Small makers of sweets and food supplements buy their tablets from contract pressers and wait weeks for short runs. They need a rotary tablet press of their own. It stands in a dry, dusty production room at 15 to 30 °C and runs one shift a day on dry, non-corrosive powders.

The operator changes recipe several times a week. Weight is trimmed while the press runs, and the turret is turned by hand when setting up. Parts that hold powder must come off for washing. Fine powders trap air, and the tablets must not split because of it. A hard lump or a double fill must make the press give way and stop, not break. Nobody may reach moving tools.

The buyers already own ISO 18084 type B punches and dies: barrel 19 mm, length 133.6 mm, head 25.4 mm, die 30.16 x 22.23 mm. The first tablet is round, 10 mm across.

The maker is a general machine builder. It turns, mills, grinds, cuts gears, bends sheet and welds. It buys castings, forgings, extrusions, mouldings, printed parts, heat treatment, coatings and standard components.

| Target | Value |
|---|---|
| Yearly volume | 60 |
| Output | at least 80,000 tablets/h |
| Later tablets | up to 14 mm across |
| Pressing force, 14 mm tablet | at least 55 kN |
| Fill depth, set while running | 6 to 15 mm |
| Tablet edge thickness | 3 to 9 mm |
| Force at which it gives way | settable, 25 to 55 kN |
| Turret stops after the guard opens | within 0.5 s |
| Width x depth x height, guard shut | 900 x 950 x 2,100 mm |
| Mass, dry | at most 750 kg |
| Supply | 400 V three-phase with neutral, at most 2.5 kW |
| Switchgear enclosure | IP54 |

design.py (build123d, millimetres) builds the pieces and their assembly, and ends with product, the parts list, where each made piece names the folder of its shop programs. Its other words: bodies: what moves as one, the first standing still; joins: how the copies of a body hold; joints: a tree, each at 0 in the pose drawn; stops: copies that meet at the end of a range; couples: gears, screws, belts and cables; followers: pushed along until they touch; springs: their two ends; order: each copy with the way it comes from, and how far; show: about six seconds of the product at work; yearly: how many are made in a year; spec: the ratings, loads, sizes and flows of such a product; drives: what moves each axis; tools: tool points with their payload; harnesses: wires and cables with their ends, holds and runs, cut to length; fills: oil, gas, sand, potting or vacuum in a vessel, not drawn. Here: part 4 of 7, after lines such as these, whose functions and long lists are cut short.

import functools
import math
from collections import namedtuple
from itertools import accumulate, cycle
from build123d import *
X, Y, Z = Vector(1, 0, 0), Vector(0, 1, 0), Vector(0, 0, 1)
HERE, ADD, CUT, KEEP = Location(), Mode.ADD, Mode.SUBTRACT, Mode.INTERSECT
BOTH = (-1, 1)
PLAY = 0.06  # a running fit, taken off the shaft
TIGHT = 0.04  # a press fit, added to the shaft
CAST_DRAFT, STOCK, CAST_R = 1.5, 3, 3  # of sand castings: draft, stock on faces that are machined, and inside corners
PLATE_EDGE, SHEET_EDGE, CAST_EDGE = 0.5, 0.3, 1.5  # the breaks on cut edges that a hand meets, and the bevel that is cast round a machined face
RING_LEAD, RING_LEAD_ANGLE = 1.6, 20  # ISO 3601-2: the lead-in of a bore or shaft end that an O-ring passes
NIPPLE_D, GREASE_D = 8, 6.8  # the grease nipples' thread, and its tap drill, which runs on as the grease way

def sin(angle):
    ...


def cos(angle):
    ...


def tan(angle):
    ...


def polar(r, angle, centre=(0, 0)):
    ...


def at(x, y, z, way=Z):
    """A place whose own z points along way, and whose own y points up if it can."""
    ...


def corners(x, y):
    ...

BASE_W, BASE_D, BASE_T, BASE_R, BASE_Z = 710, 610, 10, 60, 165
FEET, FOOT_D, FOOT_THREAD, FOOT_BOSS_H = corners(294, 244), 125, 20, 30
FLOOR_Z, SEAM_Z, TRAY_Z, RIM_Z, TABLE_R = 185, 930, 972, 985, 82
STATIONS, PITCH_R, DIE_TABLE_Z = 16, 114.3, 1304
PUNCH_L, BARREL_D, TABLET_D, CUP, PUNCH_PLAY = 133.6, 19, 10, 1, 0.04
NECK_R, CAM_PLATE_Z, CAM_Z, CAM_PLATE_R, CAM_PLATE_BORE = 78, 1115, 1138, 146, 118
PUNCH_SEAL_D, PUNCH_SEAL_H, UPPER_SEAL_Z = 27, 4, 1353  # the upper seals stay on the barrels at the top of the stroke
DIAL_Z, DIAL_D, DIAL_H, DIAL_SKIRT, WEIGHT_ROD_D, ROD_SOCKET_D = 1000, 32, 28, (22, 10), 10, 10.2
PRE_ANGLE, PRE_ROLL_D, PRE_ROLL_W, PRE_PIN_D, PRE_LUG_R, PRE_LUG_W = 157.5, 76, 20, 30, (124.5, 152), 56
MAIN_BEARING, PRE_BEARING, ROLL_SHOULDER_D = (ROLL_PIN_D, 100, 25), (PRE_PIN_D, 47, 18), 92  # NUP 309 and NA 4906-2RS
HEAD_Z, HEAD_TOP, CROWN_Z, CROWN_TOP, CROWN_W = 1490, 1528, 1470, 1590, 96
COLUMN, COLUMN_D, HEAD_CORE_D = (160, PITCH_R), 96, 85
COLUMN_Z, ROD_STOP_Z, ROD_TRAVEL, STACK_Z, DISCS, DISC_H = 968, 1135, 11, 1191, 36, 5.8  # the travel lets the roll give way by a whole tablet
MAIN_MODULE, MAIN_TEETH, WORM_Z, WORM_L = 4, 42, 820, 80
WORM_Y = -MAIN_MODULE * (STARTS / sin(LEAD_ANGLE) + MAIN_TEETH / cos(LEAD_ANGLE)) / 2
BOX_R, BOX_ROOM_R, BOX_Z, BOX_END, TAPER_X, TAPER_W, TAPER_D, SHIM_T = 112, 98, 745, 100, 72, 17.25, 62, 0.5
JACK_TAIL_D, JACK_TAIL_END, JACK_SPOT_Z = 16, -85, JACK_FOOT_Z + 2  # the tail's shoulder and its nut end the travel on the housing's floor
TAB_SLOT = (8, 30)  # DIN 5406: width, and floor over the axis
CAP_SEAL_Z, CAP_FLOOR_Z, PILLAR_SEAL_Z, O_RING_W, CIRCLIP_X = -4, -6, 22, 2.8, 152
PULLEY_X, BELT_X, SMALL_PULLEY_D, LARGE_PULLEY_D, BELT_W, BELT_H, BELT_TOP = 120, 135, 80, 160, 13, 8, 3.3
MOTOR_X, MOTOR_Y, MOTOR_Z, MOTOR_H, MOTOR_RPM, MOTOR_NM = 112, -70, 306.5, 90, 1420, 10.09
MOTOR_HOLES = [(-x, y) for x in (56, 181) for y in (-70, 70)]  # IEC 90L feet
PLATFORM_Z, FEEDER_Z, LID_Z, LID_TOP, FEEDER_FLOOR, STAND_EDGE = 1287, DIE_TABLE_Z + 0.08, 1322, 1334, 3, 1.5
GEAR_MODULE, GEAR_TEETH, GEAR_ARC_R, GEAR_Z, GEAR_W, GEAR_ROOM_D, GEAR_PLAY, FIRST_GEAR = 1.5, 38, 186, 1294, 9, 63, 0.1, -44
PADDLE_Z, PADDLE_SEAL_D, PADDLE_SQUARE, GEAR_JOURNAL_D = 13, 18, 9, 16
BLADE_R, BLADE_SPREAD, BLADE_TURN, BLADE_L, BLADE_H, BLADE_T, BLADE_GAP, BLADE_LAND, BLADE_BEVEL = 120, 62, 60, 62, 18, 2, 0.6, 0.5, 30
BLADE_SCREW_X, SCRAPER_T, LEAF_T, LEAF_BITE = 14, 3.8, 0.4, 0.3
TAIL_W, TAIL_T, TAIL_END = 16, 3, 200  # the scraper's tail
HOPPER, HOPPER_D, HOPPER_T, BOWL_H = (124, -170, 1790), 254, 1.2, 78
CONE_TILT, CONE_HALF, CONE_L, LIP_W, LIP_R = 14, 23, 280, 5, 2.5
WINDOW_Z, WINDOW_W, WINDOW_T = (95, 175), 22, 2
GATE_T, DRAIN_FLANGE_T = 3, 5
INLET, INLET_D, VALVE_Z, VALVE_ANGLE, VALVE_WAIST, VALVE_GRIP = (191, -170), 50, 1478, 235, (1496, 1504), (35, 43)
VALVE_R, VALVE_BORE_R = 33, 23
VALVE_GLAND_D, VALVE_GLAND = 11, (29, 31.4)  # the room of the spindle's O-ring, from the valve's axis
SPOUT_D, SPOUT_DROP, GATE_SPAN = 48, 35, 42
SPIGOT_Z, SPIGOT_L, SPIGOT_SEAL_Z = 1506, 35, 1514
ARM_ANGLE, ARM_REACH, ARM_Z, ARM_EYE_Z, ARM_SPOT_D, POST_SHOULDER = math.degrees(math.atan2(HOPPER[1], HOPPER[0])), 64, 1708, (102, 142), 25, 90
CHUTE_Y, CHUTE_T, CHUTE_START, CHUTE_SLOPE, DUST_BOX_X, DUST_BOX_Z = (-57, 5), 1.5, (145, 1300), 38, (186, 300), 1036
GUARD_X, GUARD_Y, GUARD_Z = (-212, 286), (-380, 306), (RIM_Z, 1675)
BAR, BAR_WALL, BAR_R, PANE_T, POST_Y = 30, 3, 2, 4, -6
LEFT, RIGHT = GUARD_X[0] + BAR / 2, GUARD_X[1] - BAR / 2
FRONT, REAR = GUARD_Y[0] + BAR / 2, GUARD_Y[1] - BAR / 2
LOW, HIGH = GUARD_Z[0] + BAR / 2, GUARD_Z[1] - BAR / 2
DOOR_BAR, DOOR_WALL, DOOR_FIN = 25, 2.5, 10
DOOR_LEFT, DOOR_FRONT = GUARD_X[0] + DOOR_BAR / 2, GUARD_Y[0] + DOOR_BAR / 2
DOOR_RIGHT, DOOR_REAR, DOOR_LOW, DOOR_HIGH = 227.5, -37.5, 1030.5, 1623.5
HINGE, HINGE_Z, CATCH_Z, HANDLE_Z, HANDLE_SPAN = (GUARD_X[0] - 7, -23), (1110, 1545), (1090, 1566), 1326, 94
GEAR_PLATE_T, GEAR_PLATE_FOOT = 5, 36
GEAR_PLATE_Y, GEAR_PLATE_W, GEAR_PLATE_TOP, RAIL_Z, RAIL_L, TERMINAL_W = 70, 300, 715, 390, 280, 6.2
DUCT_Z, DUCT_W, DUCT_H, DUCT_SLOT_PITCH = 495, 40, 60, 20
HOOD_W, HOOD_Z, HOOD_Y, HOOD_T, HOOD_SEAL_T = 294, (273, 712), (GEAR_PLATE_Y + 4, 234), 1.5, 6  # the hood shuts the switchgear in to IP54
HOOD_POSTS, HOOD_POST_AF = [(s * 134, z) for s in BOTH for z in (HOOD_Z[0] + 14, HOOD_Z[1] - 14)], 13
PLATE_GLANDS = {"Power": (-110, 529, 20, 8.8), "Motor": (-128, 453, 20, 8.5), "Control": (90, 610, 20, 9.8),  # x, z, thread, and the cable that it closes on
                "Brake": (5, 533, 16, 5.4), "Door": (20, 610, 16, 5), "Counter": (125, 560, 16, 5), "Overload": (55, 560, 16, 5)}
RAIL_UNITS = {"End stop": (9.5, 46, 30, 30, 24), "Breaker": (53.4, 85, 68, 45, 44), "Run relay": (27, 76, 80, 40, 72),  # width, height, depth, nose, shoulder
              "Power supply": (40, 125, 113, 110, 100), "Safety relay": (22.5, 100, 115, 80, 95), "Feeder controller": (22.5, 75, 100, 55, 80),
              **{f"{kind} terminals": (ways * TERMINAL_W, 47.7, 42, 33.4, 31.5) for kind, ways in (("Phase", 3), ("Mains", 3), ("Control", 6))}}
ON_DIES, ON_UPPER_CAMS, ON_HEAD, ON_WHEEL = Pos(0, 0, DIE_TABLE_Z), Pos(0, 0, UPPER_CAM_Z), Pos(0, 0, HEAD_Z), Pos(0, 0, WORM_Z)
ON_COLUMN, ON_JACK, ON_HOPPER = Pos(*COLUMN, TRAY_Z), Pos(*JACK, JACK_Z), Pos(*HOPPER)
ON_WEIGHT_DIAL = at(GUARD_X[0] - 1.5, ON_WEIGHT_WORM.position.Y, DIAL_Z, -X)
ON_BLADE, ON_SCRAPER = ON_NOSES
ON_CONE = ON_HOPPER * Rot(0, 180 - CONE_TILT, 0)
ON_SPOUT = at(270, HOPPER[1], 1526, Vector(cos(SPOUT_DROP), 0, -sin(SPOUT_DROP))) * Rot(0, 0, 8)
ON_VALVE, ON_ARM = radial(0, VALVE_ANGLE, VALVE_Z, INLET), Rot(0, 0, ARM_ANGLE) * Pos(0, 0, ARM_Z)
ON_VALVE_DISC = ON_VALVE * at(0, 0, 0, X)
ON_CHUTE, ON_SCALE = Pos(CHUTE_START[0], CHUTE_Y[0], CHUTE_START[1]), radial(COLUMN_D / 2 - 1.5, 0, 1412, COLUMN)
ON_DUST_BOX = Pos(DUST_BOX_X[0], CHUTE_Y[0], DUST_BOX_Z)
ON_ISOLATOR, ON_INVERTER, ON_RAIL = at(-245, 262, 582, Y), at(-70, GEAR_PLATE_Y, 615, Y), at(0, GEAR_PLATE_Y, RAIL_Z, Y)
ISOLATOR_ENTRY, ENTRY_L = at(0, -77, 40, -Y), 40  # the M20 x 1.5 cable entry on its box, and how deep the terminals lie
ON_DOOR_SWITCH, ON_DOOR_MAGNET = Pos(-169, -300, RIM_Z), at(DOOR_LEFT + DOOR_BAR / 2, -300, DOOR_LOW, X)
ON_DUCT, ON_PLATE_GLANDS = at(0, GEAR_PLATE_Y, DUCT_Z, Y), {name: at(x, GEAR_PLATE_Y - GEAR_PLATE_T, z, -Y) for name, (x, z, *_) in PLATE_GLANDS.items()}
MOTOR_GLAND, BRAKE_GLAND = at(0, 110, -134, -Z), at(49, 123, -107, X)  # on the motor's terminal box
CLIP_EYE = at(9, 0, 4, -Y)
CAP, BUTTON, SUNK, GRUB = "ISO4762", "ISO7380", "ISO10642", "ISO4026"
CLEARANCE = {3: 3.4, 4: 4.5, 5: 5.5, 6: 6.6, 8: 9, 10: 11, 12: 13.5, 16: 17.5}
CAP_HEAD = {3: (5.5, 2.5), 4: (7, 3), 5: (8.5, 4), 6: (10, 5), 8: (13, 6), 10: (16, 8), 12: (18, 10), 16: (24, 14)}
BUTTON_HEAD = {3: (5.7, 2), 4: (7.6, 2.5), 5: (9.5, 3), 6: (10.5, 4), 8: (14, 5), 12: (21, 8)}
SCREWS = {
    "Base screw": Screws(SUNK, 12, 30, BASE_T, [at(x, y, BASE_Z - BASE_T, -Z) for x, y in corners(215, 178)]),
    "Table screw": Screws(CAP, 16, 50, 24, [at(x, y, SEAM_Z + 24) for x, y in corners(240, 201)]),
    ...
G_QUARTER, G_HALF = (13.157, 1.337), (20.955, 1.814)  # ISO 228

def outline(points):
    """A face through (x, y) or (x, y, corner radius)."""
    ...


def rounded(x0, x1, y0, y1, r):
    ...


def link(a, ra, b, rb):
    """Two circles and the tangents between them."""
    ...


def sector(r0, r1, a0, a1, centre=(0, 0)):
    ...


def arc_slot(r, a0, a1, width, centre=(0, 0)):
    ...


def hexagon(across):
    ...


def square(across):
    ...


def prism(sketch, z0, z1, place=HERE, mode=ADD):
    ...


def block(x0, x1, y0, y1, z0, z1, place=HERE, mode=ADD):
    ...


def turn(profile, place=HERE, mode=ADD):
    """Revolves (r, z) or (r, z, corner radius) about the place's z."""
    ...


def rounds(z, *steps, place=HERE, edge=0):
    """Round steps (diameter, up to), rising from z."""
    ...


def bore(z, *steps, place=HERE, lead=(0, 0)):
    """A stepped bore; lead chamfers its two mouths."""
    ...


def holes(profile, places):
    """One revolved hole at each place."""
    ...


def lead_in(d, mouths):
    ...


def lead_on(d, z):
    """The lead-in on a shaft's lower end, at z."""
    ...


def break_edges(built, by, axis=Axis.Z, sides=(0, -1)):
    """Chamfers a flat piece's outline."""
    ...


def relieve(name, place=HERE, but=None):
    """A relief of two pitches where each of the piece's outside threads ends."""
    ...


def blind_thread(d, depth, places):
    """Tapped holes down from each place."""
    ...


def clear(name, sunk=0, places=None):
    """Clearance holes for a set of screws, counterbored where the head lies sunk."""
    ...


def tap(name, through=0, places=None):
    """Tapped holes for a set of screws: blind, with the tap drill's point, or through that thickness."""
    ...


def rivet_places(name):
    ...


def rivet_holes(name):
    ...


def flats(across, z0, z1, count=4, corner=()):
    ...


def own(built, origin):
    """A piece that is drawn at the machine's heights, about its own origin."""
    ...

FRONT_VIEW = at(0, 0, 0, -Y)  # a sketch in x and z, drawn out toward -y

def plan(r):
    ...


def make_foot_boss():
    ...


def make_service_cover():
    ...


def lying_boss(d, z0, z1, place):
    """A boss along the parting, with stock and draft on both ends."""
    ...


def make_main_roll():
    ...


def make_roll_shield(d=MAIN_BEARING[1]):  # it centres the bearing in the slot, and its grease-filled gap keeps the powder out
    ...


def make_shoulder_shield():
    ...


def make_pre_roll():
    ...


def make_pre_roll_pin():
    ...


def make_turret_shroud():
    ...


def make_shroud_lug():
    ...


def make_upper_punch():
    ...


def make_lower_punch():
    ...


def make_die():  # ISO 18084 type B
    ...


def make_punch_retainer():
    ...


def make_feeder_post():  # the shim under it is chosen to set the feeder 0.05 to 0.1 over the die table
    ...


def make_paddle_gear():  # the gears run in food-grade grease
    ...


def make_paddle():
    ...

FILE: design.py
def make_blade():  # it strips the tablets off the lower punches and steers them into the chute
    back = BLADE_T - BLADE_LAND
    with BuildPart() as p:
        prism(rounded(-BLADE_L / 2, BLADE_L / 2, BLADE_GAP, BLADE_H, 1), 0, BLADE_T, ON_BLADE)
        prism(outline([(BLADE_GAP, 0), (BLADE_GAP + back / tan(BLADE_BEVEL), 0), (BLADE_GAP, back)]), -BLADE_L, BLADE_L, ON_BLADE * at(0, 0, 0, X), CUT)
        clear("Blade screw")
    return own(p, ON_BLADE)


def make_scraper():  # it rides on the die table and sweeps it clear; its tail covers the filled dies until the upper punches come down
    with BuildPart() as p:
        prism(sector(PITCH_R - TAIL_W / 2, PITCH_R + TAIL_W / 2, TAIL_END, 235), 0, TAIL_T, ON_SCRAPER.inverse() * ON_DIES)
        split(bisect_by=Plane.XY)
        block(-BLADE_L / 2, BLADE_L / 2 - 4, 0, LID_Z - DIE_TABLE_Z + LEAF_BITE, 0, SCRAPER_T)
        fillet(p.edges().filter_by(Axis.Y).filter_by_position(Axis.Z, SCRAPER_T - 0.1, SCRAPER_T + 0.1).sort_by(SortBy.LENGTH)[:2], 4.2)
        for x in (-BLADE_SCREW_X, BLADE_SCREW_X):
            prism(link((x, BLADE_H / 2 - 1), 2.85, (x, BLADE_H / 2 + 1), 2.85), 0, SCRAPER_T, mode=CUT)
    return p.part


def make_scraper_spring():  # it presses the scraper down with 8 N
    with BuildPart() as p:
        prism(link((0, 0), 4.5, (6, 13), 4), 0, LEAF_T)
        bore(0, (CLEARANCE[3], LEAF_T))
    return p.part


def make_clamp_collar():
    with BuildPart() as p:
        rounds(0, (32, 20), edge=2)
        bore(0, (8.5, 20))
    return p.part


# ---- Hopper
def make_inlet_tube():
    with BuildPart() as p:
        rounds(0, (INLET_D + TIGHT, 116), edge=0.5)
        bore(0, (INLET_D - 4, 116))
    return p.part


def make_valve_body():
    with BuildPart() as p:
        turn([(25.1, 1422), (30, 1422), (30, 1458), (VALVE_R, 1462), (VALVE_R, VALVE_WAIST[0]), (28, 1498), (28, 1502), (31, VALVE_WAIST[1]), (31, 1524, 2), (27, 1524),
              (SPOUT_D / 2 + 0.2, 1519), (SPOUT_D / 2 + 0.2, SPIGOT_Z), (VALVE_BORE_R, SPIGOT_Z), (VALVE_BORE_R, LID_Z + 118), (25.1, LID_Z + 118)])
        bore(SPIGOT_SEAL_Z - O_RING_W / 2, (SPOUT_D + 3.2, SPIGOT_SEAL_Z + O_RING_W / 2))
        bore(-29, (8, VALVE_GLAND[0]), (VALVE_GLAND_D, VALVE_R + 1), place=at(0, 0, VALVE_Z, X))
        lead_in(VALVE_GLAND_D, [at(VALVE_R, 0, VALVE_Z, -X)])
    return own(p, Pos(0, 0, VALVE_Z))


def make_valve_spindle():
    with BuildPart() as p:
        rounds(-28, (8 - PLAY, VALVE_GLAND[1]), (VALVE_GLAND_D - 0.4, VALVE_R + 0.1), (14, VALVE_GRIP[0] + 1), (28, VALVE_GRIP[1]))
        lead_on(8 - PLAY, -28)
        for angle in (0, 180):
            block(4, 15, -15, 15, *VALVE_GRIP, Rot(0, 0, angle), CUT)  # finger grip
        block(-0.75, 5, -5, 5, -VALVE_BORE_R, VALVE_BORE_R, mode=CUT)  # the disc's seat
        r = (8 - PLAY) / 2  # a shallow waist leads the O-ring over the seat's end
        turn([(r, VALVE_BORE_R - RING_LEAD), (r, VALVE_BORE_R + RING_LEAD), (r - RING_LEAD * tan(RING_LEAD_ANGLE), VALVE_BORE_R)], mode=CUT)
        tap("Valve screw", through=4, places=[ON_VALVE.inverse() * place for place in SCREWS["Valve screw"].places])
    return p.part


def make_valve_disc():
    with BuildPart() as p:
        rounds(-0.75, (45.7, 0.75), place=ON_VALVE_DISC)
        clear("Valve screw")
    return own(p, ON_VALVE_DISC)


def cone_profile(inset, start=0):
    """The cone's side, tangent to the bowl's round bottom, as two (r, z) along its own axis."""
    r = HOPPER_D / 2 - inset
    return [((r - z * sin(CONE_HALF)) / cos(CONE_HALF), z) for z in (HOPPER_D / 2 * sin(CONE_HALF) + start, CONE_L)]


ON_WINDOW = Pos(0, 0, HOPPER_D / 2 / sin(CONE_HALF)) * Rot(90 - CONE_HALF, 0, 0)  # at the cone's apex; its y runs along the side


def window():
    """The pane's outline, on the cone's side."""
    first, second = ((z - ON_WINDOW.position.Z) / cos(CONE_HALF) for z in WINDOW_Z)
    return link((0, first), WINDOW_W / 2 + 6, (0, second), WINDOW_W / 2 + 6)

def make_hopper_bowl():
    r, t = HOPPER_D / 2, HOPPER_T
    with BuildPart() as p:
        with BuildSketch(Plane.XZ) as s:
            with BuildLine():
                CenterArc((0, 0), r, -70, 70)
                Polyline((r, 0), (r, BOWL_H - t), (r + LIP_W, BOWL_H - t), (r + LIP_W, BOWL_H), (r - t, BOWL_H), (r - t, 0))
                CenterArc((0, 0), r - t, -70, 70)
                Line(polar(r - t, -70), polar(r, -70))
            make_face()
            fillet(s.vertices().sort_by_distance((r, BOWL_H - t, 0))[0], LIP_R)
            fillet(s.vertices().sort_by_distance((r - t, BOWL_H, 0))[0], LIP_R + t)
            fillet(s.vertices().group_by(Axis.X)[-1], SHEET_EDGE)
        revolve(axis=Axis.Z)
        bore(r * sin(CONE_HALF), (2 * HOPPER_D, HOPPER_D), place=ON_HOPPER.inverse() * ON_CONE)
    return p.part


def window_slot():
    return link((0, WINDOW_Z[0]), WINDOW_W / 2, (0, WINDOW_Z[1]), WINDOW_W / 2)


def make_hopper_cone():
    with BuildPart() as p:
        turn(cone_profile(0) + cone_profile(HOPPER_T)[::-1])
        bore(-100, (SPOUT_D - 3, 0), place=ON_CONE.inverse() * ON_SPOUT)
        prism(window_slot(), 0, HOPPER_D, FRONT_VIEW, CUT)
    return p.part


def make_hopper_window():
    with BuildPart() as p:
        turn(cone_profile(-WINDOW_T) + cone_profile(0)[::-1])
        prism(window(), -10, 10, ON_WINDOW, KEEP)
    return p.part


def make_drain_spout():
    with BuildPart() as p:
        rounds(-100, (SPOUT_D, GATE_T - DRAIN_FLANGE_T))
        bore(-100, (SPOUT_D - 3, 0))
        turn([(0, 0), *cone_profile(0), (0, CONE_L)], ON_SPOUT.inverse() * ON_CONE, CUT)
    return p.part


def make_hopper_spigot():  # it stands in the valve, and carries the hopper's weight
    with BuildPart() as p:
        rounds(0, (SPOUT_D, SPIGOT_L))
        bore(0, (SPOUT_D - 3, SPIGOT_L))
        lead_on(SPOUT_D, 0)
        turn([(0, 0), *cone_profile(0), (0, CONE_L)], Pos(*INLET, SPIGOT_Z).inverse() * ON_CONE, CUT)
        bore(-100, (SPOUT_D, 0), place=Pos(*INLET, SPIGOT_Z).inverse() * ON_SPOUT)
    return p.part


def lozenge(thickness):
    prism(outline([(-GATE_SPAN - 24, 0, 12), (0, -42, 26), (GATE_SPAN + 24, 0, 12), (0, 42, 26)]), 0, thickness)


def make_drain_flange():
    with BuildPart() as p:
        lozenge(DRAIN_FLANGE_T)
        bore(0, (SPOUT_D - 3, DRAIN_FLANGE_T))
        for s in BOTH:
            bore(0, (5, DRAIN_FLANGE_T), place=Pos(s * GATE_SPAN, 0))  # M5
    return p.part


def make_drain_gate():
    with BuildPart() as p:
        lozenge(GATE_T)
        bore(0, (6.1, GATE_T), place=Pos(-GATE_SPAN, 0))
        prism(arc_slot(2 * GATE_SPAN, -20, 0, 5.2, (-GATE_SPAN, 0)), 0, GATE_T, mode=CUT)  # hooks over the thumb screw
    return p.part


def make_hopper_lug():
    with BuildPart() as p:
        prism(rounded(ARM_REACH - 12, ARM_REACH + 40, -12, 12, 6), 82, 102, ON_ARM)
        bore(-10, (HOPPER_D, 50), place=ON_HOPPER)
        tap("Hopper screw", through=21)
    return own(p, ON_ARM * Pos(ARM_REACH, 0, 82))


def hopper_arm_pattern():
    web = outline([(8, 26), (ARM_REACH - 14, 74, 6), (ARM_REACH - 14, 106), (ARM_REACH - 4, 106), (ARM_REACH - 4, 138), (ARM_REACH - 14, 138, 6), (-8, 72)])
    with BuildPart() as p:
        lying_boss(34, STOCK, 76 - STOCK, HERE)
        lying_boss(24, *ARM_EYE_Z, Pos(ARM_REACH, 0))
        extrude(FRONT_VIEW * web, 7, both=True, taper=CAST_DRAFT)
    return p.part


def make_hopper_arm():
    with BuildPart() as p:
        add(hopper_arm_pattern())
        bore(-2, (20, 56))
        bore(ARM_EYE_Z[0] - 5, (ARM_SPOT_D, ARM_EYE_Z[0]), (CLEARANCE[8], ARM_EYE_Z[1]), (ARM_SPOT_D, ARM_EYE_Z[1] + 5), place=Pos(ARM_REACH, 0))
        bore(0, (6, 18), place=at(0, 0, 27, -X))  # M6 clamp knob
    return p.part


def make_hopper_post():
    with BuildPart() as p:
        rounds(-20, (16, 0), (25, POST_SHOULDER), (20 - PLAY, ARM_Z + 56 - HEAD_TOP - 38), edge=1)
        relieve("Hopper post")
        flats(22, 10, 30, 2)
    return p.part


# ---- Chute
def chute_z(x):
    return CHUTE_START[1] - (x - CHUTE_START[0]) * tan(CHUTE_SLOPE)


def make_chute_side():
    (x0, z0), (back, front) = CHUTE_START, DUST_BOX_X
    ear = [(back - 2, CAM_Z), (162, CAM_Z, 5), (162, CAM_PLATE_Z, 5), (back - 2, CAM_PLATE_Z)]
    with BuildPart() as p:
        prism(outline([(x0, z0 + 2), (x0, z0 - 6), (back - 2, chute_z(back) - 6), *ear, (back - 2, DUST_BOX_Z - 2), (front + 2, DUST_BOX_Z - 2),
                       (front + 2, 1148), (340, 1148, 14), (340, 1180, 30), (216, z0 + 2, 10)]), -CHUTE_Y[0], CHUTE_T - CHUTE_Y[0], FRONT_VIEW)
        break_edges(p, SHEET_EDGE, Axis.Y)
        clear("Chute screw")
    return own(p, ON_CHUTE)


def make_chute_floor():
    width = CHUTE_Y[1] - CHUTE_Y[0]
    with BuildPart() as p:
        block(0, 236, 0, width, -CHUTE_T, 0)
        with BuildSketch(), Locations((125, width / 2)), GridLocations(1, 8, 1, 6):
            SlotOverall(110, 2.5)  # dust falls through
        extrude(amount=-CHUTE_T, mode=CUT)
    return p.part


def make_dust_box():
    (back, front), t, top = DUST_BOX_X, CHUTE_T, chute_z(DUST_BOX_X[1]) - 3
    with BuildPart() as p:
        prism(outline([(back, DUST_BOX_Z), (front, DUST_BOX_Z, 2 * t), (front, top), (front - t, top), (front - t, DUST_BOX_Z + t, t), (back, DUST_BOX_Z + t)]), -CHUTE_Y[1], -CHUTE_Y[0], FRONT_VIEW)
    return own(p, ON_DUST_BOX)


def make_chute_hanger():  # the dust box's back is welded in, because the brake can't close so deep a box
    back, t = DUST_BOX_X[0], CHUTE_T
    with BuildPart() as p:
        prism(outline([(160, CAM_Z), (back, CAM_Z, t), (back, DUST_BOX_Z + t), (back + t, DUST_BOX_Z + t), (back + t, CAM_Z + t, 2 * t), (160, CAM_Z + t)]), -CHUTE_Y[1], -CHUTE_Y[0], FRONT_VIEW)
    return own(p, ON_DUST_BOX)


# ---- Guard
GUARD_BARS = {  # from the middle of one connector to that of the next
    "Front sill": ((LEFT, FRONT, LOW), (RIGHT, FRONT, LOW)), "Front header": ((LEFT, FRONT, HIGH), (RIGHT, FRONT, HIGH)),
    "Rear sill": ((LEFT, REAR, LOW), (RIGHT, REAR, LOW)), "Rear header": ((LEFT, REAR, HIGH), (RIGHT, REAR, HIGH)),
    "Right sill": ((RIGHT, FRONT, LOW), (RIGHT, REAR, LOW)), "Right header": ((RIGHT, FRONT, HIGH), (RIGHT, REAR, HIGH)),
    "Door sill": ((LEFT, FRONT, LOW), (LEFT, POST_Y, LOW)), "Door header": ((LEFT, FRONT, HIGH), (LEFT, POST_Y, HIGH)),
    "Left sill": ((LEFT, POST_Y, LOW), (LEFT, REAR, LOW)), "Left header": ((LEFT, POST_Y, HIGH), (LEFT, REAR, HIGH)),
    "Catch post": ((RIGHT, FRONT, LOW), (RIGHT, FRONT, HIGH)), "Hinge post": ((LEFT, POST_Y, LOW), (LEFT, POST_Y, HIGH))}
ON_BARS = {name: at(*a, (Vector(b) - Vector(a)).normalized()) * Pos(0, 0, BAR / 2) for name, (a, b) in GUARD_BARS.items()}
PANE_SCREWS = ("Right pane screw", "Rear pane screw", "Left pane screw", "Roof screw", "Floor screw")
ON_PANE_NUTS = [place for screws in PANE_SCREWS for place in rivet_places(screws)]
CORNER_L = DOOR_BAR / 2 + DOOR_FIN
FRONT_RAIL_L, SIDE_RAIL_L = DOOR_RIGHT - DOOR_LEFT - CORNER_L - DOOR_BAR / 2, DOOR_REAR - DOOR_FRONT - CORNER_L - DOOR_BAR / 2
STILE_L = DOOR_HIGH - DOOR_LOW - 2 * CORNER_L


def framed(x, y, z, first, second):
    """A place with its own x along first and its own y along second."""
    return Plane((x, y, z), x_dir=first, z_dir=first.cross(second)).location


ON_FRONT_RAILS = [framed(DOOR_RIGHT - CORNER_L, DOOR_FRONT, DOOR_LOW, -Y, Z), framed(DOOR_LEFT + DOOR_BAR / 2, DOOR_FRONT, DOOR_HIGH, -Y, -Z)]
ON_SIDE_RAILS = [framed(DOOR_LEFT, DOOR_FRONT + DOOR_BAR / 2, DOOR_LOW, -X, Z), framed(DOOR_LEFT, DOOR_REAR - CORNER_L, DOOR_HIGH, -X, -Z)]
ON_HANDLE_STILE, ON_HINGE_STILE = framed(DOOR_RIGHT, DOOR_FRONT, DOOR_HIGH - CORNER_L, -Y, -X), framed(DOOR_LEFT, DOOR_REAR, DOOR_LOW + CORNER_L, -X, -Y)


def bar_at(place):
    return min(GUARD_BARS, key=lambda name: Edge.make_line(*GUARD_BARS[name]).distance_to(place.position))


def make_guard_bar(name):
    length = math.dist(*GUARD_BARS[name]) - BAR
    with BuildPart() as p:
        prism(rounded(-BAR / 2, BAR / 2, -BAR / 2, BAR / 2, BAR_R), 0, length, ON_BARS[name])
        prism(square(BAR - 2 * BAR_WALL), 0, length, ON_BARS[name], CUT)
        for screws in (*PANE_SCREWS, "Post hinge screw", "Catch screw", "Switch bracket screw"):
            rivet_holes(screws)
        clear("Guard screw", sunk=BAR)
        bore(-BAR - 2, (WEIGHT_ROD_D + 3, 0), place=ON_WEIGHT_DIAL)
        bore(-BAR_WALL - 2, (2, 0), place=ON_WEIGHT_DIAL * Pos(DIAL_SKIRT[0] / 2 + 3, 0))  # the dial's index
    return own(p, ON_BARS[name])


def door_section():
    """Square tube with two fins that take the pane; its own x points out of the guard."""
    h = DOOR_BAR / 2
    return [(-h, -h), (h, -h), (h, CORNER_L), (h - 1.5, CORNER_L), (h - 1.5, h), (h - 5.7, h), (h - 5.7, CORNER_L), (h - 7.2, CORNER_L), (h - 7.2, h), (-h, h)]


def door_bar(length, place=HERE):
    prism(outline(door_section()), 0, length, place)
    prism(square(DOOR_BAR - 2 * DOOR_WALL), 0, length, place, CUT)


def make_door_front_rail():
    with BuildPart() as p:
        door_bar(FRONT_RAIL_L)
    return p.part


def make_door_side_rail(magnet=False):
    with BuildPart() as p:
        door_bar(SIDE_RAIL_L, ON_SIDE_RAILS[0])
        if magnet:
            rivet_holes("Door magnet screw")
    return own(p, ON_SIDE_RAILS[0])


def make_door_switch_rail():
    return make_door_side_rail(magnet=True)


def make_handle_stile():
    with BuildPart() as p:
        door_bar(STILE_L, ON_HANDLE_STILE)
        clear("Handle screw", sunk=DOOR_BAR)
        rivet_holes("Strike screw")
    return own(p, ON_HANDLE_STILE)


def make_hinge_stile():
    with BuildPart() as p:
        door_bar(STILE_L, ON_HINGE_STILE)
        rivet_holes("Door hinge screw")
    return own(p, ON_HINGE_STILE)


def door_pane(start, end):
    """From the door's bare corner to its stile, notched round the connectors; x counts from the corner's middle."""
    h, rail, stile, notch = (DOOR_HIGH - DOOR_LOW - DOOR_BAR) / 2 - 0.1, DOOR_BAR / 2 + 1.5, end - DOOR_BAR / 2 - 0.1, DOOR_FIN + 1.5
    half = [(start, h - notch), (rail, h - notch, 3.5), (rail, h), (stile - notch, h), (stile - notch, h - notch, 3.5), (stile, h - notch)]
    with BuildPart() as p:
        prism(outline([(x, -y, *r) for x, y, *r in half] + half[::-1]), -PANE_T / 2, PANE_T / 2)
    return p.part


def make_door_front_pane():
    return door_pane(1.6 - DOOR_BAR / 2, DOOR_RIGHT - DOOR_LEFT)


def make_door_side_pane():
    return door_pane(1.7 + PANE_T - DOOR_BAR / 2, DOOR_REAR - DOOR_FRONT)


ON_RIGHT_PANES, ON_REAR_PANE, ON_LEFT_PANE = at(GUARD_X[1], 0, RIM_Z, X), at(0, GUARD_Y[1], RIM_Z, Y), at(GUARD_X[0], 0, RIM_Z, -X)
PANE_H, PANE_SPLIT = GUARD_Z[1] - RIM_Z - 1, -257


def pane(sketch, place, screws):
    with BuildPart() as p:
        prism(sketch, 0, PANE_T, place)
        clear(screws)
    return own(p, place)


def make_narrow_pane():
    return pane(rounded(GUARD_Y[0] + 1, PANE_SPLIT - 1, 6, PANE_H, 2), ON_RIGHT_PANES, "Right pane screw")


def make_right_pane():
    chute = [(-70, 6), (-70, 256, 3), (48, 256, 3), (48, 6)]
    spout = [(-110, PANE_H), (-110, 492, 3), (PANE_SPLIT, 492)]
    return pane(outline([(PANE_SPLIT, 6), *chute, (GUARD_Y[1], 6), (GUARD_Y[1], PANE_H), *spout]), ON_RIGHT_PANES, "Right pane screw")


def make_chute_shield():  # behind the notch, it leaves 3 beside the chute and under 20 over its floor
    front, rear, low, top, tongue = CHUTE_Y[0] - CHUTE_T - 3, CHUTE_Y[1] + CHUTE_T + 3, BAR + 2, 256, round(chute_z(GUARD_X[1])) + 24 - RIM_Z
    comb = [(front, low), (front, top, 3.2), (front + 8, top, 3.2), (front + 8, tongue, 3), (rear - 8, tongue, 3), (rear - 8, top, 3.2), (rear, top, 3.2), (rear, low)]
    with BuildPart() as p:
        prism(outline([(-85, low, 3), *comb, (63, low, 3), (63, top + 20, 3), (-85, top + 20, 3)]), 0, PANE_T)
    return p.part


def make_rear_pane():
    return pane(rounded(-GUARD_X[1], -GUARD_X[0], 3, PANE_H, 2), ON_REAR_PANE, "Rear pane screw")


def make_left_pane():
    return pane(rounded(-GUARD_Y[1], -3, 3, PANE_H, 2), ON_LEFT_PANE, "Left pane screw")


def make_roof_pane():
    with BuildPart() as p:
        prism(rounded(GUARD_X[0] + 10, GUARD_X[1] - 10, GUARD_Y[0] + 10, GUARD_Y[1] - 10, 5), GUARD_Z[1], GUARD_Z[1] + PANE_T)
        for x, y in ((HOPPER[0] + 22, HOPPER[1]), COLUMN):  # it slides on from the left, round hopper and handwheel
            prism(link((x, y), 98, (400, y), 98), GUARD_Z[1], GUARD_Z[1] + PANE_T, mode=CUT)
        bore(GUARD_Z[1], (30, GUARD_Z[1] + PANE_T))
        clear("Roof screw")
    return own(p, Pos(0, 0, GUARD_Z[1]))


BRACKET_T, BRACKET_X, BRACKET_H, BRACKET_END = 2, (-180, -112), 20, -270


def floor_pane(edge, notch=()):
    """It closes the guard from below where that overhangs the table, out to y = edge."""
    left, right, inner = GUARD_X[0] + 4, GUARD_X[1] - 4, math.copysign(222, edge)
    with BuildPart() as p:
        prism(outline([(left, inner), (left, edge, 5), *notch, (right, edge, 5), (right, inner, 5)]), -PANE_T, 0, Pos(0, 0, RIM_Z))
        prism(plan(TABLE_R + 2), SEAM_Z, RIM_Z, mode=CUT)
        clear("Floor screw")
    return own(p, Pos(0, 0, RIM_Z))


def make_floor_pane():
    (x0, x1), front = BRACKET_X, GUARD_Y[0] + 6
    return floor_pane(front, [(x0 - 1, front), (x0 - 1, BRACKET_END + 2, 3), (x1 + 1, BRACKET_END + 2, 3), (x1 + 1, front)])


def make_rear_floor_pane():
    return floor_pane(GUARD_Y[1] - 6)


def make_switch_bracket():
    y, t, top = GUARD_Y[0], BRACKET_T, RIM_Z + BRACKET_H
    with BuildPart() as p:
        prism(outline([(y, top), (y - t, top), (y - t, RIM_Z - t, 2 * t), (BRACKET_END, RIM_Z - t), (BRACKET_END, RIM_Z), (y, RIM_Z, t)]), *BRACKET_X, at(0, 0, 0, X))
        clear("Switch bracket screw")
        clear("Door switch screw")
    return own(p, ON_DOOR_SWITCH)


def make_gear_plate():
    y, t, toe = GEAR_PLATE_Y, GEAR_PLATE_T, GEAR_PLATE_Y + GEAR_PLATE_FOOT
    with BuildPart() as p:
        prism(outline([(y, GEAR_PLATE_TOP), (y - t, GEAR_PLATE_TOP), (y - t, FLOOR_Z, 2 * t), (toe, FLOOR_Z), (toe, FLOOR_Z + t), (y, FLOOR_Z + t, t)]), -GEAR_PLATE_W / 2, GEAR_PLATE_W / 2, at(0, 0, 0, X))
        clear("Gear plate screw")
        for name in ("Inverter screw", "Rail screw", "Duct screw", "Earth stud", "Hood post screw"):
            tap(name, through=t + 1)
        for name, place in ON_PLATE_GLANDS.items():
            bore(-t, (PLATE_GLANDS[name][2], 0), place=place)
    return own(p, ON_RAIL)


ON_HOOD = Pos(0, HOOD_Y[1], HOOD_Z[0])


def hood_room():
    half, (y0, y1) = HOOD_W / 2 - HOOD_T, HOOD_Y
    return outline([(-half, y0), (half, y0), (half, y1 - HOOD_T, HOOD_T), (-half, y1 - HOOD_T, HOOD_T)])


def make_switchgear_hood():  # its 0.5 m2 give off the gear's 65 W at 24 C over the room
    half, (y0, y1) = HOOD_W / 2, HOOD_Y
    with BuildPart() as p:
        prism(outline([(-half, y0), (half, y0), (half, y1, 2 * HOOD_T), (-half, y1, 2 * HOOD_T)]), *HOOD_Z)
        prism(hood_room(), *HOOD_Z, mode=CUT)
        clear("Hood screw")
    return own(p, ON_HOOD)


def make_hood_end():
    with BuildPart() as p:
        prism(hood_room(), HOOD_Z[0], HOOD_Z[0] + HOOD_T)
    return own(p, ON_HOOD)


def make_hood_gasket():
    half, high = HOOD_W / 2, HOOD_Z[1] - HOOD_Z[0]
    with BuildPart() as p:
        prism(rounded(-half - 3, half + 3, -3, high + 3, 3) - rounded(5 - half, half - 5, 5, high - 5, 3), 0, HOOD_SEAL_T)
    return p.part


def make_hood_post():
    high = HOOD_Y[1] - HOOD_T - GEAR_PLATE_Y
    with BuildPart() as p:
        prism(hexagon(HOOD_POST_AF), 0, high)
        blind_thread(6, 14, [at(0, 0, 0, -Z), Pos(0, 0, high)])
    return p.part


# ---- Bought parts
def ring(bore_d, d, h):
    with BuildPart() as p:
        turn([(bore_d / 2, 0), (d / 2, 0), (d / 2, h), (bore_d / 2, h)])
    return p.part


def turned(profile):
    with BuildPart() as p:
        turn(profile)
    return p.part


@functools.cache
def make_screw(standard, d, length):
    tip = [(0, -length), (d / 2 - 0.5, -length), (d / 2, 0.5 - length)]
    with BuildPart() as p:
        if standard == CAP:
            (head, key), top = CAP_HEAD[d], d
            turn([*tip, (d / 2, 0), (head / 2, 0), (head / 2, 0.9 * d), (head / 2 - 0.1 * d, d), (0, d)])
        elif standard == BUTTON:
            (head, key), top = BUTTON_HEAD[d], 0.55 * d
            turn([*tip, (d / 2, 0), (head / 2, 0), (head / 2, top, 0.45 * d), (0, top)])
        elif standard == SUNK:
            key, top = BUTTON_HEAD[d][1], 0
            turn([*tip, (d / 2, -0.62 * d), (1.12 * d, 0), (0, 0)])
        else:
            key, top = d / 2, 0
            turn([*tip, (d / 2, 0), (0, 0)])
        prism(hexagon(key), top - 0.45 * d, top, mode=CUT)
    return p.part


def screws(name):
    return [place * make_screw(*SCREWS[name][:3]) for place in SCREWS[name].places]


def make_nut(d, across, h):
    with BuildPart() as p:
        prism(hexagon(across), 0, h)
        turn([(d / 2, 0), (0.48 * across, 0), (0.6 * across, 0.07 * across), (0.6 * across, h - 0.07 * across), (0.48 * across, h), (d / 2, h)], mode=KEEP)
    return p.part


def make_pin(d, length):
    with BuildPart() as p:
        rounds(0, (d, length), edge=min(0.1 * d, 0.6))
    return p.part


def make_key(width, height, length):
    with BuildPart() as p:
        prism(link((0, width / 2), width / 2, (0, length - width / 2), width / 2), 0, height)
    return p.part


def make_circlip(groove, d, t):
    with BuildPart() as p:
        prism(sector(groove / 2, d / 2, 10, 350), 0, t)
    return p.part


def make_inner_ring(bore_d, d, w):
    return ring(bore_d, bore_d + 0.32 * (d - bore_d), w)


def make_outer_ring(bore_d, d, w):
    inner, land = bore_d / 2 + 0.16 * (d - bore_d) + 0.02, d / 2 - 0.16 * (d - bore_d)
    return turned([(inner, 0.3), (land, 0.3), (land, 0), (d / 2, 0), (d / 2, w), (land, w), (land, w - 0.3), (inner, w - 0.3)])


def make_taper_cup():  # 30206
    return turned([(24.75, 0), (31, 0, 1), (31, 14), (28.2, 14)])


def make_taper_cone():  # with its rollers as one ring
    return turned([(15, 1.25), (19, 1.25), (19, 3), (25.45, 3), (27.9, 13), (21.5, 14.5), (21.5, TAPER_W), (15, TAPER_W, 1)])


def make_thrust_seat():  # 51108: housing washer and balls
    return turned([(21, 0), (30, 0), (30, 3.8), (28, 3.8), (28, 9.18), (22, 9.18), (22, 3.8), (21, 3.8)])


def make_thrust_washer():
    return turned([(20, 9.2), (30, 9.2), (30, 13), (20, 13)])


def make_shaft_seal():
    return turned([(16.5, 0), (23.5, 0), (23.5, 7), (21.2, 7), (21.2, 2), (17.5, 2), (17.5, 6.5), (16.5, 6.5), (15, 5), (16.5, 2)])


def make_stop_nut():  # ISO 7040 M16, self-locking
    with BuildPart() as p:
        add(make_nut(JACK_TAIL_D, 24, 14.8))
        turn([(JACK_TAIL_D / 2, 14.8), (11.3, 14.8), (11.3, 19.6, 1.7), (JACK_TAIL_D / 2, 19.6)])
    return p.part


def make_drain_plug():  # DIN 910 G1/4
    with BuildPart() as p:
        rounds(-12, (G_QUARTER[0], 0), (18, 3))
        prism(hexagon(13), 3, 9)
    return p.part


def make_torus(bore_d, cord):
    with BuildPart() as p:
        Torus((bore_d + cord) / 2, cord / 2)
    return p.part


def make_spindle_nut():  # KM13
    with BuildPart() as p:
        turn([(32.5, 0), (39.5, 0), (42.5, 3), (42.5, 12), (32.5, 12)])
        with PolarLocations(42.5, 4):
            Box(6, 7, 30, mode=CUT)
    return p.part


def make_tab_washer():  # DIN 5406 MB13, with one tab bent into the nut
    with BuildPart() as p:
        with BuildSketch():
            Circle(41.5)
            with PolarLocations(42, 16, 360 / 17, 360 * 16 / 17):
                Rectangle(8, 7)
            Circle(32.6, mode=CUT)
            with Locations((TAB_SLOT[1] + 2.2, 0)):
                Rectangle(4, TAB_SLOT[0] - 0.3)
        extrude(amount=1.5)
        block(40, 41.3, -3.4, 3.4, -5, 0)
    return p.part


def make_disc_stack():  # the discs in series, as one piece
    cone = DISC_H - 5
    outer = [point for k in range(1, DISCS, 2) for point in ((40, k * DISC_H - cone), (22, k * DISC_H), (40, k * DISC_H + cone))]
    inner = [point for k in range(2, DISCS, 2) for point in ((20.5, k * DISC_H - cone), (38.5, k * DISC_H), (20.5, k * DISC_H + cone))]
    top = DISCS * DISC_H
    return turned([(20.5, cone), (38.5, 0), (40, 0), *outer, (40, top), (38.5, top), (20.5, top - cone), *inner[::-1]])


def make_die_screw():  # ISO 4027 M8x14, its tip at z = 0
    with BuildPart() as p:
        turn([(0, 0), (1, 0), (4, 3), (4, 14), (0, 14)])
        prism(hexagon(4), 10, 14, mode=CUT)
    return p.part


def make_foot_pad():
    return turned([(0, 0), (FOOT_D / 2, 0, 3), (FOOT_D / 2, 22, 5), (46, 28), (42, 38, 6), (20, 52, 4), (10, 52), (10, 36), (0, 36)])


def make_foot_stud():
    with BuildPart() as p:
        rounds(36, (FOOT_THREAD, BASE_Z - BASE_T - 3))
        prism(hexagon(24), 52, 64)
    return p.part


def make_motor_housing():  # IEC 90L B3; the shaft points along z, the feet lie at y = -90
    with BuildPart() as p:
        rounds(-213, (153, -45), (167, -24), (160, -9), (70, -1))
        with BuildSketch(Plane.XY.offset(-213)), PolarLocations(78, 36):
            Rectangle(17.4, 3)
        extrude(amount=168)
        for s in BOTH:
            block(s * 64.5 - 19.5, s * 64.5 + 19.5, -MOTOR_H, 11 - MOTOR_H, -196, -41)
            block(s * 52 - 7, s * 52 + 7, -MOTOR_H, -44, -196, -41)
        block(-49, 49, 70, 134, -134, -36)  # terminal box
        prism(hexagon(24), 0, 16, MOTOR_GLAND)
        prism(hexagon(19), 0, 12, BRAKE_GLAND)
        for z, x in MOTOR_HOLES:
            bore(0, (10, 12), place=at(x, -MOTOR_H, z, Y))
        turn([(0, -345), (87, -345, 9), (87, -213), (0, -213)])  # the cowl over brake and fan
        bore(-200, (24.1, -160), (78, -70), (24.1, 0))
    return p.part


def make_motor_shaft():
    with BuildPart() as p:
        rounds(-199, (24, -159.9), (77, -70.1), (24, 50), edge=1)
        block(-4, 4, 5, 15, 5, 45)
    return p.part


def make_belt():
    """Section A, about the worm shaft's axis."""
    motor = (MOTOR_Y - WORM_Y, MOTOR_Z + MOTOR_H - WORM_Z)
    path = link((0, 0), LARGE_PULLEY_D / 2, motor, SMALL_PULLEY_D / 2).wire()
    start, way, low = path @ 0, path % 0, BELT_W / 2 - BELT_H * tan(20)
    out = way.cross(Z) * math.copysign(1, way.cross(Z).dot(start - Vector(*motor) / 2))
    with BuildPart() as p:
        with BuildSketch(Plane(start, x_dir=out, z_dir=way)):
            Polygon((BELT_TOP, -BELT_W / 2), (BELT_TOP, BELT_W / 2), (BELT_TOP - BELT_H, low), (BELT_TOP - BELT_H, -low), align=None)
        sweep(path=path)
    return p.part


def make_feeder_motor():
    with BuildPart() as p:
        rounds(-117, (41.8, -50), (42, 0), (25, 2.5))
        bore(-20, (12.2, -10), (8.05, 3))
        holes([(0, -8), (2, -8), (2, 0), (0, 0)], [Pos(*polar(16, 45 + 90 * k)) for k in range(4)])
    return p.part


def make_feeder_motor_shaft():
    with BuildPart() as p:
        rounds(-19.9, (12, -10.1), (8, 22))
        block(3, 5, -5, 5, 6, 22, mode=CUT)
    return p.part


def make_star_knob(d, thread, stud):  # DIN 6336
    with BuildPart() as p:
        turn([(0, -stud), (thread / 2, -stud), (thread / 2, 0), (0.2 * d, 0), (0.2 * d, 0.3 * d), (d / 2, 0.36 * d), (d / 2, 0.65 * d, 3), (0, 0.65 * d)])
        with PolarLocations(0.56 * d, 7):
            Cylinder(0.14 * d, 2 * d, mode=CUT)
    return p.part


def make_knob(d, length, thread, depth):
    """A round grip with a tapped hole, or with a stud if depth is negative."""
    return turned([(0, depth), (thread / 2, depth), (thread / 2, 0), (0.4 * d, 0), (d / 2, length, 0.35 * d), (0, length)])


def make_thumb_screw():  # DIN 464 M5x8
    with BuildPart() as p:
        rounds(-8, (5, 0), (10, 7.5), (20, 11.5), edge=0.5)
    return p.part


def make_shoulder_screw(d, shoulder, head):  # DIN 923; shoulder and head: (diameter, up to)
    with BuildPart() as p:
        rounds(-6, (d, 0), shoulder, head)
        block(-0.5, 0.5, -head[0], head[0], head[1] - 1.2, head[1], mode=CUT)
    return p.part


STANDOFF_M = 5  # both threads, major diameter
STANDOFF_PITCH = 0.8  # thread pitch
STANDOFF_L = 20  # length of the hexagon, the height that it gives
STANDOFF_STUD = 8  # stud length
STANDOFF_AF = 8  # width across flats
STANDOFF_DEPTH = 10  # female thread depth


def make_standoff():
    up, down = (Align.CENTER, Align.CENTER, Align.MIN), (Align.CENTER, Align.CENTER, Align.MAX)
    with BuildPart() as standoff:
        Cylinder(0.59 * STANDOFF_AF, STANDOFF_L, align=up)
        chamfer(standoff.edges().filter_by(GeomType.CIRCLE), 0.08 * STANDOFF_AF)  # turned ends, which cut the hexagon's corners
        with BuildSketch():
            RegularPolygon(STANDOFF_AF / 2, 6, major_radius=False, rotation=30)
        extrude(amount=STANDOFF_L, mode=Mode.INTERSECT)
        with Locations((0, 0, STANDOFF_L)):
            Cylinder(STANDOFF_M / 2, STANDOFF_DEPTH, align=down, mode=Mode.SUBTRACT)  # female thread, at its major diameter
        Cylinder(STANDOFF_M / 2 - 0.65 * STANDOFF_PITCH, 1.5 * STANDOFF_PITCH, align=down)  # undercut
        with Locations((0, 0, -1.5 * STANDOFF_PITCH)):
            Cylinder(STANDOFF_M / 2, STANDOFF_STUD - 1.5 * STANDOFF_PITCH, align=down)  # stud
        chamfer(standoff.edges().group_by(Axis.Z)[0], 0.6 * STANDOFF_PITCH)
    return standoff.part


def make_hex_fitting(thread, length, across, height, top=None, way=0):
    """A plug, nipple or gland: thread, hexagon, what stands on it, and the way through it."""
    with BuildPart() as p:
        rounds(-length, (thread, 0))
        prism(hexagon(across), 0, height)
        if top:
            turn([(0, height), (top[0] / 2, height), (top[0] / 2, top[1], top[0] / 5), (0, top[1])])
        if way:
            bore(-length, (way, top[1]))
    return p.part


def make_panel_barrel(thread, bezel, height, button, depth):
    """The fixed part of a button, lamp or potentiometer."""
    well = [(button / 2 + 0.05, height), (button / 2 + 0.05, 1), (3.05, 1), (3.05, -8), (5.05, -8), (5.05, -18), (0, -18)] if button else [(0, height)]
    return turned([(0, -depth), (thread / 2, -depth), (thread / 2, 0), (bezel / 2, 0), (bezel / 2, height, 1), *well])


def make_panel_button(top):
    return turned([(0, -12), (5, -12), (5, -8), (3, -8), *top])


def make_lens():
    return turned([(0, 0), (7.5, 0), (7.5, 4, 3), (0, 4)])


def make_speed_knob():
    with BuildPart() as p:
        turn([(0, -17.9), (5, -17.9), (5, -8.1), (3, -8.1), (3, 9), (10, 9), (10, 20), (22, 22), (22, 36, 2), (17, 36), (17, 35), (0, 35)])
        with Locations((0, 0, 29)), PolarLocations(24, 14):
            Cylinder(3.5, 20, mode=CUT)
    return p.part


@functools.cache
def make_rail_unit(name):
    width, height, depth, nose, shoulder = RAIL_UNITS[name]
    with BuildPart() as p:
        block(-width / 2, width / 2, -height / 2, height / 2, 0, shoulder + 5.5)
        block(-width / 2, width / 2, -nose / 2, nose / 2, 0, depth + 5.5)
        block(-width, width, -16, 16, 0, 5.5, mode=CUT)
        block(-width, width, -17.5, 17.5, 4.5, 5.5, mode=CUT)
        if name == "End stop":
            bore(0, (4, depth + 6))
        if name.endswith("terminals"):
            with Locations((0, 0, depth + 5.5)), GridLocations(TERMINAL_W, 20, round(width / TERMINAL_W), 2):
                Cylinder(2.2, 20, mode=CUT)
    return p.part


def make_din_rail():  # 35 x 7.5
    half = [(13.5, 0), (13.5, 6.5), (17.5, 6.5), (17.5, 7.5), (12.5, 7.5), (12.5, 1)]
    with BuildPart() as p:
        prism(outline(half + [(-y, z) for y, z in half[::-1]]), -RAIL_L / 2, RAIL_L / 2, at(0, 0, 0, X))
        clear("Rail screw", places=[Pos(s * 80, 0, 1) for s in BOTH])
    return p.part


def make_wiring_duct():
    with BuildPart() as p:
        block(-RAIL_L / 2, RAIL_L / 2, -DUCT_W / 2, DUCT_W / 2, 0, DUCT_H)
        block(-RAIL_L, RAIL_L, 1.5 - DUCT_W / 2, DUCT_W / 2 - 1.5, 1.5, DUCT_H - 1.5, mode=CUT)
        block(-RAIL_L, RAIL_L, -6, 6, 1.5, DUCT_H, mode=CUT)
        with Locations((0, 0, 6 + DUCT_H / 2)), GridLocations(DUCT_SLOT_PITCH, 1, RAIL_L // DUCT_SLOT_PITCH, 1):
            Box(12, DUCT_W, DUCT_H, mode=CUT)
        clear("Duct screw", places=[Pos(s * 80, 0, 1.5) for s in BOTH])
    return p.part


def make_gland(thread, way):
    return make_hex_fitting(20, 9, 24, 5, (26, 28), way) if thread == 20 else make_hex_fitting(16, 8, 19, 5, (21, 25), way)


def make_tie_mount():
    with BuildPart() as p:
        prism(rounded(-14, 14, -14, 14, 2), 0, 1.5)
        block(-3, 3, -5, 5, 1.5, 5.5)
        block(-3, 3, -3, 3, 1.5, 4, mode=CUT)
    return p.part


def make_cable_clip():
    with BuildPart() as p:
        block(-5, 9, -5, 5, 0, 1.5)
        rounds(-5, (8.4, 5), place=CLIP_EYE)
        bore(-5, (5, 5), place=CLIP_EYE)
        clear("Clip screw", places=[Pos(0, 0, 1.5)])
    return p.part


def make_inverter():
    with BuildPart() as p:
        block(-52.5, 52.5, -71.5, 71.5, 0, 5)
        with Locations((0, 0, 30)), GridLocations(10, 1, 11, 1):
            Box(3, 120, 50)
        prism(rounded(-52.5, 52.5, -60, 60, 4), 55, 158)
        block(-30, 30, 5, 45, 156, 158, mode=CUT)
        holes([(0, 0), (2.5, 0), (2.5, 5), (0, 5)], [Pos(*c) for c in corners(46.5, 65.5)])
    return p.part


def make_isolator():
    with BuildPart() as p:
        prism(rounded(-50, 50, -77, 77, 6), 0, 120)
        clear("Isolator screw", sunk=120, places=[Pos(-22, s * 65, 5) for s in BOTH])
        bore(100, (14.1, 110), (8.1, 120))
        bore(-ENTRY_L, (20, 0), place=ISOLATOR_ENTRY)
    return p.part


def make_isolator_handle():
    with BuildPart() as p:
        rounds(-19.9, (14, -10.1), (8, 0.1), (44, 6))
        prism(rounded(-6, 6, -24, 24, 4), 6, 24)
    return p.part


def make_connector(size, spigot, ways, longer=()):
    """A tube connector: a cube with a spigot along each way, and longer by a door fin along some."""
    with BuildPart() as p:
        with Locations(sum(longer, Vector()) * (DOOR_FIN / 2)):
            Box(*[size + DOOR_FIN * (axis in longer) for axis in (X, Y, Z)])
        chamfer(p.edges(), 0.8)
        for way in ways:
            prism(square(spigot + TIGHT), 0, size / 2 + DOOR_FIN * (way in longer) + 20, at(0, 0, 0, way))
    return p.part


def make_hinge_leaf(side):
    """side -1 carries the pin and the two outer knuckles."""
    spans = [(-25, -10.1), (10.1, 25)] if side < 0 else [(-10, 10)]
    with BuildPart() as p:
        block(side * 15.5 - 8.5, side * 15.5 + 8.5, -25, 25, 0, 6)
        for y0, y1 in spans:
            rounds(y0, (13, y1), place=at(0, 0, 7, Y))
            block(side * 5 - 3, side * 5 + 3, y0, y1, 1, 6)
        if side < 0:
            rounds(-20, (6, 20), place=at(0, 0, 7, Y))
        else:
            bore(-20, (6.1, 20), place=at(0, 0, 7, Y))
        clear("Post hinge screw", places=[Pos(side * 15, s * 15, 6) for s in BOTH])
    return p.part

def make_bow_handle():
    h = HANDLE_SPAN / 2
    with BuildPart() as p:
        prism(outline([(-h - 9, 0), (9 - h, 0), (9 - h, 28, 8), (h - 9, 28, 8), (h - 9, 0), (h + 9, 0), (h + 9, 42, 18), (-h - 9, 42, 18)]), -10, 10, at(0, 0, 0, X))
        fillet([e for e in p.edges() if abs(e.center().X) > 9 and e.center().Z > 1], 4)
        for s in BOTH:
            bore(0, (6, 13), place=Pos(0, s * h))
    return p.part


def make_screwed_block(width, length, height, name, spacing):
    with BuildPart() as p:
        prism(rounded(-width / 2, width / 2, -length / 2, length / 2, 3), 0, height)
        clear(name, places=[Pos(0, s * spacing, height) for s in BOTH])
    return p.part


def make_door_switch():
    with BuildPart() as p:
        prism(rounded(-11, 11, -25, 25, 3), 0, 29)
        for s in BOTH:
            bore(0, (4, 10), place=Pos(0, s * 15))
    return p.part


if __name__ == "__main__":
    upper_punch, lower_punch, die, die_screw, retainer = make_upper_punch(), make_lower_punch(), make_die(), make_die_screw(), make_punch_retainer()
    punch_seal, foot_boss, foot_pad, foot_stud = ring(BARREL_D, PUNCH_SEAL_D, PUNCH_SEAL_H), make_foot_boss(), make_foot_pad(), make_foot_stud()
    nut_8, nut_12, nut_20, nut_30 = make_nut(8, 13, 6.8), make_nut(12, 18, 10.8), make_nut(20, 30, 10), make_nut(30, 46, 25.6)
    panel_nut, lamp_nut, hub_washer, stud = make_nut(22, 27, 5), make_nut(19, 22, 4), ring(6.4, 25, 1.5), turned([(0, -160), (6, -160), (6, 0), (0, 0)])
    main_roll, pre_roll, pre_roll_pin, service_cover = make_main_roll(), make_pre_roll(), make_pre_roll_pin(), make_service_cover()
    main_inner, main_outer, pre_inner, pre_outer = (make(*sizes) for sizes in (MAIN_BEARING, PRE_BEARING) for make in (make_inner_ring, make_outer_ring))
    roll_shield, shoulder_shield, pre_washer, pre_circlip = make_roll_shield(), make_shoulder_shield(), ring(PRE_PIN_D + 0.1, 46.7, 1), make_circlip(28.6, 36, 1.5)
    taper_cup, taper_cone, thrust_seat, thrust_washer = make_taper_cup(), make_taper_cone(), make_thrust_seat(), make_thrust_washer()
    pulley_inner, pulley_outer, steady_inner, steady_outer = make_inner_ring(25, 47, 12), make_outer_ring(25, 47, 12), make_inner_ring(17, 35, 10), make_outer_ring(17, 35, 10)
    feeder_post, paddle_gear, paddle, chute_side = make_feeder_post(), make_paddle_gear(), make_paddle(), make_chute_side()
    turret_shroud, shroud_lug, shroud_pillar, thumb_screw = make_turret_shroud(), make_shroud_lug(), make_standoff(), make_thumb_screw()
    fork_pin, nipple, gland = make_pin(8, 20), make_hex_fitting(NIPPLE_D, 5.5, 9, 3, (6.5, 10)), make_gland(16, 5.4)
    gear_bush, rivet_nut_4, rivet_nut_5 = ring(GEAR_JOURNAL_D, GEAR_JOURNAL_D + 2 + TIGHT, GEAR_Z - PLATFORM_Z), ring(4, 6 + TIGHT, 8), ring(5, 7 + TIGHT, 9)
    bar_bore, door_bore = BAR - 2 * BAR_WALL, DOOR_BAR - 2 * DOOR_WALL
    elbow, three_way, tee = (make_connector(BAR, bar_bore, ways) for ways in ((X, Y), (X, Y, Z), (X, -X, Y)))
    door_elbow, door_corner = make_connector(DOOR_BAR, door_bore, (X, Y), (Z,)), make_connector(DOOR_BAR, door_bore, (X, Y), (X, Y))
